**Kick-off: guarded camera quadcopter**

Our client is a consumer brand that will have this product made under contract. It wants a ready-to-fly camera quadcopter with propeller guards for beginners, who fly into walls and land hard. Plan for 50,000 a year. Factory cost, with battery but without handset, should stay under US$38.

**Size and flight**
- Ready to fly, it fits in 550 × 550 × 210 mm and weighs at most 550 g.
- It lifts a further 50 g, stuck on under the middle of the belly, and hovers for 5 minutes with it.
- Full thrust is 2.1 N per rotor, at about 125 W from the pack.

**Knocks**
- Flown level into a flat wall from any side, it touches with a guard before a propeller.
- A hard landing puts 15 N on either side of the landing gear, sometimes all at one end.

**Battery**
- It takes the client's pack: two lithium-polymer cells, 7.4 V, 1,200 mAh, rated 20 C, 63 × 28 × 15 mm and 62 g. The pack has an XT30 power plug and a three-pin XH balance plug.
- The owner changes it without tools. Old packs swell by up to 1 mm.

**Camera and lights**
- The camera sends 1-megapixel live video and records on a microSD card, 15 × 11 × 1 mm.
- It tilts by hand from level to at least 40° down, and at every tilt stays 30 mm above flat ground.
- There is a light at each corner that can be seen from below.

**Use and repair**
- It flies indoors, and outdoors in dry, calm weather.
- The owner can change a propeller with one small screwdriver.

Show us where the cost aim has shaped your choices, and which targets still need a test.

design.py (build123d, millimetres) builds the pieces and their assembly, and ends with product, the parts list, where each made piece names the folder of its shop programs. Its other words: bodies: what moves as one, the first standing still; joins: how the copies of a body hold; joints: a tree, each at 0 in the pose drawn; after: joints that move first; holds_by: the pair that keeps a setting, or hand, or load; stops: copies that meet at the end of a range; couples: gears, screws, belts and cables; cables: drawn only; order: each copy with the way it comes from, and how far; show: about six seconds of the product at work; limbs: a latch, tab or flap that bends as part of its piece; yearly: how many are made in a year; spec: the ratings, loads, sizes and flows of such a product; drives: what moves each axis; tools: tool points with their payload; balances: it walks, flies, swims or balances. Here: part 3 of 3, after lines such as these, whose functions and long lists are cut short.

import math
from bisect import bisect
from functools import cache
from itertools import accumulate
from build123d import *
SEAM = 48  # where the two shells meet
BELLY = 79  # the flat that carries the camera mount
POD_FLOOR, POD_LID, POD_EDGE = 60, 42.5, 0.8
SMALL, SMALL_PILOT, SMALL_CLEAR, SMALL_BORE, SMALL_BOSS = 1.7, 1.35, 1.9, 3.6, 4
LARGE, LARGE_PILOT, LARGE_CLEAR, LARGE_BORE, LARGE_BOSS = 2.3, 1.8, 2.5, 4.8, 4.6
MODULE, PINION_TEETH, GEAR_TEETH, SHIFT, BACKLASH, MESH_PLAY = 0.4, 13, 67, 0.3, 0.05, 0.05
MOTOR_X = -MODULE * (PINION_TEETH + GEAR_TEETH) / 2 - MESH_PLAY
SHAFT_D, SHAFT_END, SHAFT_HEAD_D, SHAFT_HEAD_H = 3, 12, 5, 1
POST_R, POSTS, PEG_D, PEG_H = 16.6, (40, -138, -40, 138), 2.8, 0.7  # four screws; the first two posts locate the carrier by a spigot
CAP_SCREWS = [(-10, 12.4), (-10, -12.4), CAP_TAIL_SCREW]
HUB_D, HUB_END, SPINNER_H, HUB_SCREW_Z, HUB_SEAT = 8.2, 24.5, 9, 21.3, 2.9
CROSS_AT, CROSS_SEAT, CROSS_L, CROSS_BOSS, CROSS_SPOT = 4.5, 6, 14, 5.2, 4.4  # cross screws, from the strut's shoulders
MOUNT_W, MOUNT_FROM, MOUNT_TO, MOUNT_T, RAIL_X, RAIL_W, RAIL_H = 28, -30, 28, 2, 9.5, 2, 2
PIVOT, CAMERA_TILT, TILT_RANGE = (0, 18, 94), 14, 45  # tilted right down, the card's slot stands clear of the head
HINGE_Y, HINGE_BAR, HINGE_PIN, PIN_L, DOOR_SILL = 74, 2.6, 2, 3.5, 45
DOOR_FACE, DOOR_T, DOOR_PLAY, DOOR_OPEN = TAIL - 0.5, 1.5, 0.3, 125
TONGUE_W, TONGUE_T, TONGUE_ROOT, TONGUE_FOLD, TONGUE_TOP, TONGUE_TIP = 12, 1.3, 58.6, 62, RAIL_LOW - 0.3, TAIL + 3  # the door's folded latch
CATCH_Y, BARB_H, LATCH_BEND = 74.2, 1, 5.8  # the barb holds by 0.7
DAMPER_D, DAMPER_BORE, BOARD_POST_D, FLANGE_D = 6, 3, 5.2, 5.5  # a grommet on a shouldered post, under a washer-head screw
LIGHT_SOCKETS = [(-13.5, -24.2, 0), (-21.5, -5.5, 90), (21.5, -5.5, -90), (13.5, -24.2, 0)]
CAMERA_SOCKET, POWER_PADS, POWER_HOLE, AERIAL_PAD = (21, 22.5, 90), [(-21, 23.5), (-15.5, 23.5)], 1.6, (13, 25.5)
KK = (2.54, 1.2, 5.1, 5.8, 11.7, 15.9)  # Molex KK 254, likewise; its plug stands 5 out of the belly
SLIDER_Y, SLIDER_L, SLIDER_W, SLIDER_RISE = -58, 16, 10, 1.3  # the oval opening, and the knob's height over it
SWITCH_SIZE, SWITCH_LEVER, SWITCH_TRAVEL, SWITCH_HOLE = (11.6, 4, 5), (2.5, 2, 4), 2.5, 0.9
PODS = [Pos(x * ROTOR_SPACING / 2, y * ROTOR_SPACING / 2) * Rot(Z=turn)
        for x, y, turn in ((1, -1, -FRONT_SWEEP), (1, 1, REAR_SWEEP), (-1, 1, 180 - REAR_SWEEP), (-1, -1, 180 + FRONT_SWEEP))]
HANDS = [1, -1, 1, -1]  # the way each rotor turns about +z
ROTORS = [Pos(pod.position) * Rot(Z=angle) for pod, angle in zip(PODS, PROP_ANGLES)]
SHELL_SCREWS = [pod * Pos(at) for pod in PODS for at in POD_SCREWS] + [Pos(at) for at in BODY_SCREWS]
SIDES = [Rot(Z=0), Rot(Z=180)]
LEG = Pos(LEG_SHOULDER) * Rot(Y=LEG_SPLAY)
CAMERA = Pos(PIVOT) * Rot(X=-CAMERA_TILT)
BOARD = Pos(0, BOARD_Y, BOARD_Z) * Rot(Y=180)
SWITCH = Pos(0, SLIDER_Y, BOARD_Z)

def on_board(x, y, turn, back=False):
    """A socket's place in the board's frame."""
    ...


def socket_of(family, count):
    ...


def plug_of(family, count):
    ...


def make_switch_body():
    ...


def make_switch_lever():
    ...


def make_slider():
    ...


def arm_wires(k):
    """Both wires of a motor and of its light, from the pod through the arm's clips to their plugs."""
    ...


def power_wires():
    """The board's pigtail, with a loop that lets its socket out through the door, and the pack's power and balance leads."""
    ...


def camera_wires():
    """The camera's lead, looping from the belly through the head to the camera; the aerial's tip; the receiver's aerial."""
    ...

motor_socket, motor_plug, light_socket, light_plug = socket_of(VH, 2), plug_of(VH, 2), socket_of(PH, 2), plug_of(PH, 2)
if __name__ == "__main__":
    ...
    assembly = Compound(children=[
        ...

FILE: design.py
        *[BOARD * on_board(*at) * light_plug for at in LIGHT_SOCKETS],  # Light plug
        BOARD * on_board(*CAMERA_SOCKET, True) * socket_of(KK, 3),  # Camera socket-1
        BOARD * on_board(*CAMERA_SOCKET, True) * plug_of(KK, 3),  # Camera plug-1
        SWITCH * make_switch_body(),  # Switch body-1
        SWITCH * make_switch_lever(),  # Switch lever-1
        Pos(-SWITCH_TRAVEL / 2, SLIDER_Y) * make_slider(),  # Slider-1
    ])


# ================================================================ product
def copies(name, first, last):
    return [f"{name}-{k}" for k in range(first, last + 1)]


def put(names, way, travel):
    return {"put": [names] if isinstance(names, str) else names, "from": list(way), "travel": travel}


def way_of(place, direction):
    """A direction of a placed frame, in the product's."""
    return [round(v, 4) for v in (place * Pos(direction)).position - place.position]


def moulded(folder, material="ABS", finish="white plastic"):
    return {"folder": folder, "material": material, "finish": finish}


def bought(name, material, finish, grams):
    return {"bought": name, "material": material, "finish": finish, "grams": grams}


ABOVE, BELOW, AFT, AHEAD = (0, 0, 1), (0, 0, -1), (0, 1, 0), (0, -1, 0)
CORNERS = ["front right", "rear right", "rear left", "front left"]  # as the pilot names them in flight
PROPELLERS = ["Propeller A-1", "Propeller B-1", "Propeller A-2", "Propeller B-2"]
LENSES = ["Front lens A-1", "Rear lens-1", "Rear lens-2", "Front lens B-1"]
EACH = list(enumerate(CORNERS, 1))
MOTORS = [("Motor-1", "Motor shaft-1"), ("Reverse motor-1", "Reverse motor shaft-1"), ("Motor-2", "Motor shaft-2"), ("Reverse motor-2", "Reverse motor shaft-2")]
MOTOR, REVERSE_MOTOR = (f"brushed DC motor 050 {hand}, 7.4 V, 30000 rpm and 4.2 A at 5.5 mNm, with vented can, knurled shaft and suppression capacitor"
                        for hand in ("CW (red and blue leads)", "CCW (white and black leads)"))
BEARING = "ball bearing MR63, 3 x 6 x 2"
SLIDE_SWITCH = "slide switch SPDT, 0.5 A, 11.6 x 4, 2.5 mm travel, lever 4"
RATIO = GEAR_TEETH / PINION_TEETH
LATCH_ROOT = [0, TONGUE_FOLD + 1.8, TONGUE_ROOT + 3.4]


def drive_steps(n):
    return [
        {"group": f"shaft {n}", "steps": [{"put": [f"Main gear-{n}"]}, put(f"Rotor shaft-{n}", ABOVE, 50)]},
        {"group": f"drive {n}", "steps": [
            {"put": [f"Carrier-{n}"]},
            put([f"Bearing outer ring-{2 * n - 1}", f"Bearing inner ring-{2 * n - 1}"], ABOVE, 6),
            put([f"Bearing outer ring-{2 * n}", f"Bearing inner ring-{2 * n}"], BELOW, 6),
            put(list(MOTORS[n - 1]), BELOW, 35),
            put(f"Pinion-{n}", ABOVE, 8),
            put(f"@shaft {n}", ABOVE, 50)]},
        {"group": f"light {n}", "steps": [{"put": [LENSES[n - 1]]}, put(f"Light board-{n}", BELOW, 6)]}]


def leg_steps(n):
    turn, first = SIDES[n - 1], 3 * n - 2
    outward, inward, aft = way_of(turn * LEG, ABOVE), way_of(turn * LEG, (-1, 0, 0)), way_of(turn, AFT)
    ahead = way_of(turn, AHEAD)
    return [
        {"group": f"leg {n}", "steps": [
            {"put": [f"Tee-{n}"]}, put(f"Skid-{n}", aft, 110), put(f"Cross screw-{first + 2}", inward, 16),
            put(f"Foot-{2 * n - 1}", aft, 36), put(f"Foot-{2 * n}", ahead, 36), put(f"End plug-{2 * n - 1}", aft, 8), put(f"End plug-{2 * n}", ahead, 8),
            put(f"Strut-{n}", [-v for v in outward], 12), put(f"Cross screw-{first + 1}", inward, 16)]},
        put(f"Leg socket-{n}", ABOVE, 20), put(copies("Socket screw", 2 * n - 1, 2 * n), ABOVE, 12),
        put(f"@leg {n}", outward, 15), put(f"Cross screw-{first}", ahead, 16)]


product = {
    "name": "FPV quadcopter with propeller guards",
    "yearly": 50000,
    "pieces": {
        "Lower shell": moulded("lower_shell"),
        "Upper shell": moulded("upper_shell"),
        "Front lens A": moulded("front_lens_a", "PC", "clear"),
        "Front lens B": moulded("front_lens_b", "PC", "clear"),
        "Rear lens": moulded("rear_lens", "PC", "clear"),
        "Carrier": moulded("carrier", "PA6-GF30", "black plastic"),
        "Main gear": moulded("main_gear", "acetal (POM)", "dark grey plastic"),
        "Spacer": moulded("spacer", "PA6"),
        "Propeller A": moulded("propeller_a"),
        "Propeller B": moulded("propeller_b"),
        "Motor cap": moulded("motor_cap"),
        "Guard": moulded("guard", "PA6"),
        "Leg socket": moulded("leg_socket", "PA6-GF30"),
        "Strut": moulded("strut", "PA6-GF30", "black plastic"),
        "Tee": moulded("tee"),
        "Foot": moulded("foot", "foam", "black foam"),
        "End plug": moulded("end_plug", "TPE"),
        "Mount base": moulded("mount_base"),
        "Mount head": moulded("mount_head"),
        "Camera base": moulded("camera_base"),
        "Camera lid": moulded("camera_lid"),
        "Battery tray": moulded("tray"),
        "Battery door": moulded("door"),
        "Slider": moulded("slider", finish="#1f4e79 plastic"),
        "Pinion": {"folder": "pinion", "material": "brass C360", "finish": "brass"},
        "Rotor shaft": {"folder": "rotor_shaft", "material": "stainless steel 304", "finish": "stainless steel",
                        "threads": [{"male": False, "d": 1.6, "pitch": 0.35, "from": [0, SHAFT_D / 2, HUB_SCREW_Z], "to": [0, -SHAFT_D / 2, HUB_SCREW_Z]}]},
        "Skid": {"folder": "skid", "material": "aluminium 6063-T6", "finish": "black paint"},
        "Flight board": {"folder": "flight_board", "material": "FR4", "finish": "green plastic"},
        "Light board": {"folder": "light_board", "material": "FR4", "finish": "white plastic"},
        "Motor": bought(MOTOR, "steel", "zinc steel", 17),
        "Motor shaft": bought(MOTOR, "steel", "steel", 0.4),
        "Reverse motor": bought(REVERSE_MOTOR, "steel", "zinc steel", 17),
        "Reverse motor shaft": bought(REVERSE_MOTOR, "steel", "steel", 0.4),
        "Bearing outer ring": bought(BEARING, "steel", "steel", 0.14),
        "Bearing inner ring": bought(BEARING, "steel", "steel", 0.07),
        "Battery": bought("lithium polymer pack 2S, 7.4 V, 1200 mAh, 20 C, 63 x 28 x 15, with balance lead, pull tape, and protection board with its own thermistor",
                          "plastic", "#2a56a8 plastic", 62),
        "Battery cushion": bought("self-adhesive foam pad 24 x 6 x 4", "foam", "black foam", 0.03),
        "Balance plug": bought("JST XH plug, 3 pins, 3 A", "nylon", "white plastic", 0.25),
        "Power socket": bought("XT30 connector, socket half, 15 A, 30 A peak", "nylon", "yellow plastic", 0.9),
        "Power plug": bought("XT30 connector, plug half, 15 A, 30 A peak", "nylon", "yellow plastic", 1),
        "Motor socket": bought("JST VH board socket, 2 pins, 10 A", "nylon", "white plastic", 0.6),
        "Motor plug": bought("JST VH plug, 2 pins, 10 A", "nylon", "white plastic", 0.6),
        "Light socket": bought("JST PH board socket, 2 pins, 2 A", "nylon", "white plastic", 0.15),
        "Light plug": bought("JST PH plug, 2 pins, 2 A", "nylon", "white plastic", 0.1),
        "Camera socket": bought("Molex KK 254 board socket, 3 pins, 4 A", "nylon", "white plastic", 0.4),
        "Camera plug": bought("Molex KK 254 plug, 3 pins, 4 A", "nylon", "white plastic", 0.4),
        "Module socket": bought("JST PH board socket, 3 pins, 2 A", "nylon", "white plastic", 0.2),
        "Module plug": bought("JST PH plug, 3 pins, 2 A", "nylon", "white plastic", 0.15),
        "Switch body": bought(SLIDE_SWITCH, "zinc steel", "zinc steel", 0.51),
        "Switch lever": bought(SLIDE_SWITCH, "pom", "black plastic", 0.04),
        "Camera board": bought("FPV camera module, 1 megapixel, with card slot and 5.8 GHz video transmitter, 5 to 8.4 V, 1 W", "FR4", "green plastic", 6),
        "Camera lens": bought("camera lens M7, f 3.6", "plastic", "black plastic", 0.4),
        "Aerial": bought("sleeve dipole aerial on coaxial cable", "brass", "dark grey plastic", 1),
        "Board damper": bought("silicone damping grommet 3 x 6 x 3.2, for a hole of 4", "silicone", "black rubber", 0.06),
        "Board screw": {**bought(f"washer-head tapping screw {SMALL} x 6, flange {FLANGE_D}", "steel", "zinc steel", 0.2),
                        "threads": [{"male": True, "d": SMALL, "pitch": -0.6, "from": [0, 0, 0], "to": [0, 0, -6]}]},
        "Friction washer": bought("rubber washer 5 x 8 x 2", "rubber", "black rubber", 0.08),
        "Pivot washer": bought("large washer DIN 9021 M2.5, 2.7 x 8 x 0.8", "steel", "zinc steel", 0.28),
        "Hub screw": {"bought": "ISO7045 M1.6x4"},  # bought with a nylon locking patch
        "Mount screw": {"bought": f"TAPPING {LARGE}x8"},
        "Camera screw": {"bought": f"TAPPING {SMALL}x8"},
        "Cross screw": {"bought": f"TAPPING {SMALL}x{CROSS_L}"},
        **{f"{use} screw": {"bought": f"TAPPING {SMALL}x5"} for use in ("Shell", "Lens", "Head", "Tray")},
        **{f"{use} screw": {"bought": f"TAPPING {SMALL}x6"} for use in ("Cap", "Guard", "Carrier")},
        **{f"{use} screw": {"bought": f"TAPPING {LARGE}x10"} for use in ("Socket", "Pivot")},
    },
    "bodies": {
        "frame": ["Lower shell-1"],
        **{f"{corner} rotor": [f"Rotor shaft-{n}", f"Main gear-{n}", f"Spacer-{n}", PROPELLERS[n - 1], f"Hub screw-{n}", *copies("Bearing inner ring", 2 * n - 1, 2 * n)]
           for n, corner in EACH},
        **{f"{corner} armature": [MOTORS[n - 1][1], f"Pinion-{n}"] for n, corner in EACH},
        "camera": ["Camera base-1", "Camera lid-1", "Camera board-1", "Camera lens-1", "Aerial-1", "Module socket-1", "Module plug-1", *copies("Camera screw", 1, 2)],
        "door": ["Battery door-1"],
        "slider": ["Switch lever-1", "Slider-1"],
    },

    "joins": [
        *[join for n, _ in EACH for join in (
            [MOTORS[n - 1][0], f"Carrier-{n}", "press"], [f"Pinion-{n}", MOTORS[n - 1][1], "press"], [f"Main gear-{n}", f"Rotor shaft-{n}", "press"],
            [f"Motor socket-{n}", "Flight board-1", "solder"], [f"Light socket-{n}", "Flight board-1", "solder"],
            [f"Foot-{n}", f"Skid-{(n + 1) // 2}", "press"], [f"End plug-{n}", f"Skid-{(n + 1) // 2}", "press"])],
        *[[f"Bearing outer ring-{n}", f"Carrier-{(n + 1) // 2}", "press"] for n in range(1, 9)],
        ["Camera socket-1", "Flight board-1", "solder"], ["Switch body-1", "Flight board-1", "solder"], ["Aerial-1", "Camera board-1", "solder"],
        *[[f"{inner}-{n}", f"{outer}-{n}", "press"] for n in (1, 2) for inner, outer in (("Strut", "Leg socket"), ("Strut", "Tee"), ("Skid", "Tee"))],
        ["Module socket-1", "Camera board-1", "solder"], ["Slider-1", "Switch lever-1", "press"],
        ["Battery-1", "Battery tray-1", "snap"], ["Battery cushion-1", "Battery tray-1", "glue"],
        # Plugs hold by their sprung contacts, and the motors' by a latch too
        *[[f"{use} plug-{n}", f"{use} socket-{n}", "press"] for use, count in (("Motor", 4), ("Light", 4), ("Camera", 1), ("Module", 1), ("Power", 1)) for n in range(1, count + 1)],
        ["Power socket-1", "Battery tray-1", "rests"], ["Balance plug-1", "Battery tray-1", "rests"],  # they hang on their wires, and are tucked in behind the door
        ["Camera lens-1", "Camera board-1", "glue"],  # screwed in to focus, and locked with a drop of glue
    ],
    "joints": [
        *[{"name": f"{corner} rotor", "type": "hinge", "on": "frame", "moves": f"{corner} rotor", "at": list((pod * Pos(0, 0, POD_LID)).position), "axis": [0, 0, 1]}
          for corner, pod in zip(CORNERS, PODS)],
        *[{"name": f"{corner} motor", "type": "hinge", "on": "frame", "moves": f"{corner} armature", "at": list((pod * Pos(MOTOR_X, 0, POD_LID)).position), "axis": [0, 0, 1]}
          for corner, pod in zip(CORNERS, PODS)],
        {"name": "camera tilt", "type": "hinge", "on": "frame", "moves": "camera", "at": list(PIVOT), "axis": [-1, 0, 0],
         "range": [-CAMERA_TILT, TILT_RANGE - CAMERA_TILT], "holds_by": ["Friction washer-1", "Camera base-1"]},
        {"name": "battery door", "type": "hinge", "on": "frame", "moves": "door", "at": [0, HINGE_Y, SEAM], "axis": [-1, 0, 0], "range": [0, DOOR_OPEN],
         "after": {"door latch": LATCH_BEND}, "holds_by": ["Battery door-1", "Lower shell-1"]},
        {"name": "power switch", "type": "slide", "on": "frame", "moves": "slider", "at": list(SWITCH.position), "axis": [1, 0, 0], "range": [0, SWITCH_TRAVEL],
         "holds_by": ["Switch lever-1", "Switch body-1"]},
    ],
    "limbs": [{"name": "door latch", "of": "Battery door-1", "box": [[-TONGUE_W / 2 - 0.2, LATCH_ROOT[1], LATCH_ROOT[2] - 1.2], [TONGUE_W / 2 + 0.2, TONGUE_TIP + 0.5, TONGUE_TOP + 2]],
               "at": LATCH_ROOT, "axis": [-1, 0, 0], "range": [0, LATCH_BEND]}],
    "stops": [
        {"joint": "camera tilt", "at": -CAMERA_TILT, "between": ["Camera base-1", "Mount base-1"]},
        {"joint": "camera tilt", "at": TILT_RANGE - CAMERA_TILT, "between": ["Camera base-1", "Mount base-1"]},
        {"joint": "battery door", "at": 0, "between": ["Battery door-1", "Lower shell-1"]},
        {"joint": "battery door", "at": DOOR_OPEN, "between": ["Battery door-1", "Upper shell-1"]},
        {"joint": "power switch", "at": 0, "between": ["Switch lever-1", "Switch body-1"]},
        {"joint": "power switch", "at": SWITCH_TRAVEL, "between": ["Switch lever-1", "Switch body-1"]},
    ],
    "couples": [{"follows": f"{corner} motor", "drive": f"{corner} rotor", "ratio": -RATIO, "between": [f"Pinion-{n}", f"Main gear-{n}"]} for n, corner in EACH],
    "drives": [{"joint": f"{corner} rotor", "by": list(MOTORS[n - 1]), "rated": 0.018, "peak": 0.026, "speed": 34800, "brake": False} for n, corner in EACH],
    "tools": [{"on": "Mount base-1", "at": [0, 0, BELLY + MOUNT_T], "payload_kg": 0.05}],
    "balances": True,
    # Rails
    #   VBAT  7.4 V from the pack, through the XT30 pair, 18 AWG wires, J1 and the 20 A fuse F1; 10 A in hover, 17 A at most. Pulling the plug isolates all.
    #   VSW   7.4 V, 0.2 A from VBAT through the 0.5 A resetting fuse F2 and the slide switch: regulator, lights and camera. Switched off, resistors hold every gate low and the motors stop.
    #   +3V3  3.3 V, 50 mA from the regulator U1: controller U2, gyro and accelerometer U3, receiver U4 with its wire aerial.
    # Loads
    #   Motors 1 to 4, 4.2 A each at full throttle: MOSFETs Q1 to Q4 with diodes D1 to D4, plugs J2 to J5, two 22 AWG wires along each arm. No brakes or encoders.
    #     Motors 1 and 3 run clockwise, 2 and 4 anticlockwise: the reverse motors take plus on their other tag, and have their brushes set for that way.
    #     Blocked, a motor would draw 10 A. U2 reads each motor's current on its shunt, R21 to R24, holds it under 5 A by the pulse width,
    #     and stops all four when one stays at that limit for 0.3 s.
    #   Lights 1 to 4, 15 mA each: transistor Q5, plugs J6 to J9, two 30 AWG wires along each arm.
    #   Camera and video transmitter, 0.14 A: plug J10 (supply, ground, shutter) in the belly's window, three-core lead with a plug at each end, clipped into the mount's head.
    "cables": [*(cable for k in range(4) for cable in arm_wires(k)), *power_wires(), *camera_wires()],
    "order": [
        *[step for n, _ in EACH for step in drive_steps(n)],
        {"group": "board", "steps": [
            {"put": ["Flight board-1"]}, put(copies("Motor socket", 1, 4) + copies("Light socket", 1, 4), BELOW, 8),
            put("Camera socket-1", ABOVE, 8), put(["Switch body-1", "Switch lever-1"], ABOVE, 8), put("Slider-1", ABOVE, 10),
            put(copies("Board damper", 1, 4), ABOVE, 5)]},
        {"put": ["Lower shell-1"]},
        *[put(f"@light {n}", BELOW, 25) for n, _ in EACH], put(copies("Lens screw", 1, 4), BELOW, 12),
        *[put(f"@drive {n}", BELOW, 25) for n, _ in EACH], put(copies("Carrier screw", 1, 4 * len(POSTS)), BELOW, 45),
        put("@board", BELOW, 40), put(copies("Board screw", 1, 4), BELOW, 25),
        put(copies("Motor plug", 1, 4) + copies("Light plug", 1, 4), BELOW, 20),
        {"group": "tray", "steps": [{"put": ["Battery tray-1"]}, {"put": ["Battery cushion-1"], "path": [[0, 3, 0], [0, 0, 10]]}]},
        put("@tray", BELOW, 20), put(copies("Tray screw", 1, 4), BELOW, 20),
        put("Battery-1", AFT, 90), put("Balance plug-1", AFT, 22),
        {"group": "plug", "steps": [{"put": ["Power socket-1"]}, put("Power plug-1", (-1, 0, 0), 8)]}, put("@plug", AFT, 20),
        {"put": ["Battery door-1"], "path": [[0, 0, -1.3], [0, 20, 0]]},
        put("Upper shell-1", BELOW, 45), put(copies("Shell screw", 1, len(SHELL_SCREWS)), ABOVE, 35),
        put(copies("Motor cap", 1, 4), BELOW, 35), put(copies("Cap screw", 1, 4 * len(CAP_SCREWS)), BELOW, 35),
        put(copies("Guard", 1, 4), BELOW, 35), put(copies("Guard screw", 1, 8), BELOW, 35),
        put(copies("Spacer", 1, 4), BELOW, 18), put(PROPELLERS, BELOW, 16),
        *[put(f"Hub screw-{n}", way_of(ROTORS[n - 1], AFT), 8) for n, _ in EACH],
        {"group": "camera", "steps": [
            {"group": "camera module", "steps": [{"put": ["Camera board-1"]}, put("Camera lens-1", way_of(CAMERA, AHEAD), 8), put("Aerial-1", way_of(CAMERA, AFT), 8),
                                                 put("Module socket-1", way_of(CAMERA, BELOW), 8)]},
            {"put": ["Camera base-1"]}, put("@camera module", way_of(CAMERA, ABOVE), 12), put("Camera lid-1", way_of(CAMERA, ABOVE), 12),
            put(copies("Camera screw", 1, 2), way_of(CAMERA, BELOW), 12), put("Module plug-1", way_of(CAMERA, BELOW), 10)]},
        put("Mount base-1", ABOVE, 15), put(copies("Mount screw", 1, 2), ABOVE, 30), put("Camera plug-1", ABOVE, 15),
        put("@camera", (-1, 0, 0), 10), put("Friction washer-1", (-1, 0, 0), 30), put("Pivot washer-1", (-1, 0, 0), 30), put("Pivot screw-1", (-1, 0, 0), 30),
        put("Mount head-1", ABOVE, 10), put("Head screw-1", ABOVE, 12),  # with the lead pressed into its slit
        *leg_steps(1), *leg_steps(2),
    ],
    "show": [
        {"move": {"power switch": SWITCH_TRAVEL}, "seconds": 0.4},
        {"light": True, "seconds": 0.4},
        {"move": {"camera tilt": TILT_RANGE - CAMERA_TILT}, "seconds": 0.8},
        {"move": {f"{corner} rotor": 360 * hand for corner, hand in zip(CORNERS, HANDS)}, "seconds": 1.2},
        {"move": {"camera tilt": 0, **{f"{corner} rotor": 2880 * hand for corner, hand in zip(CORNERS, HANDS)}}, "seconds": 3.2, "steady": True},
    ],
    "spec": {"grams": 480, "volts": 7.4, "watts": 125,
             "loads": [{"on": "Propeller A-1", "newtons": 2.1, "way": list(BELOW)},  # full thrust
                       {"on": "Skid-1", "newtons": 15, "way": list(BELOW)}]},  # a landing at 6 g
}
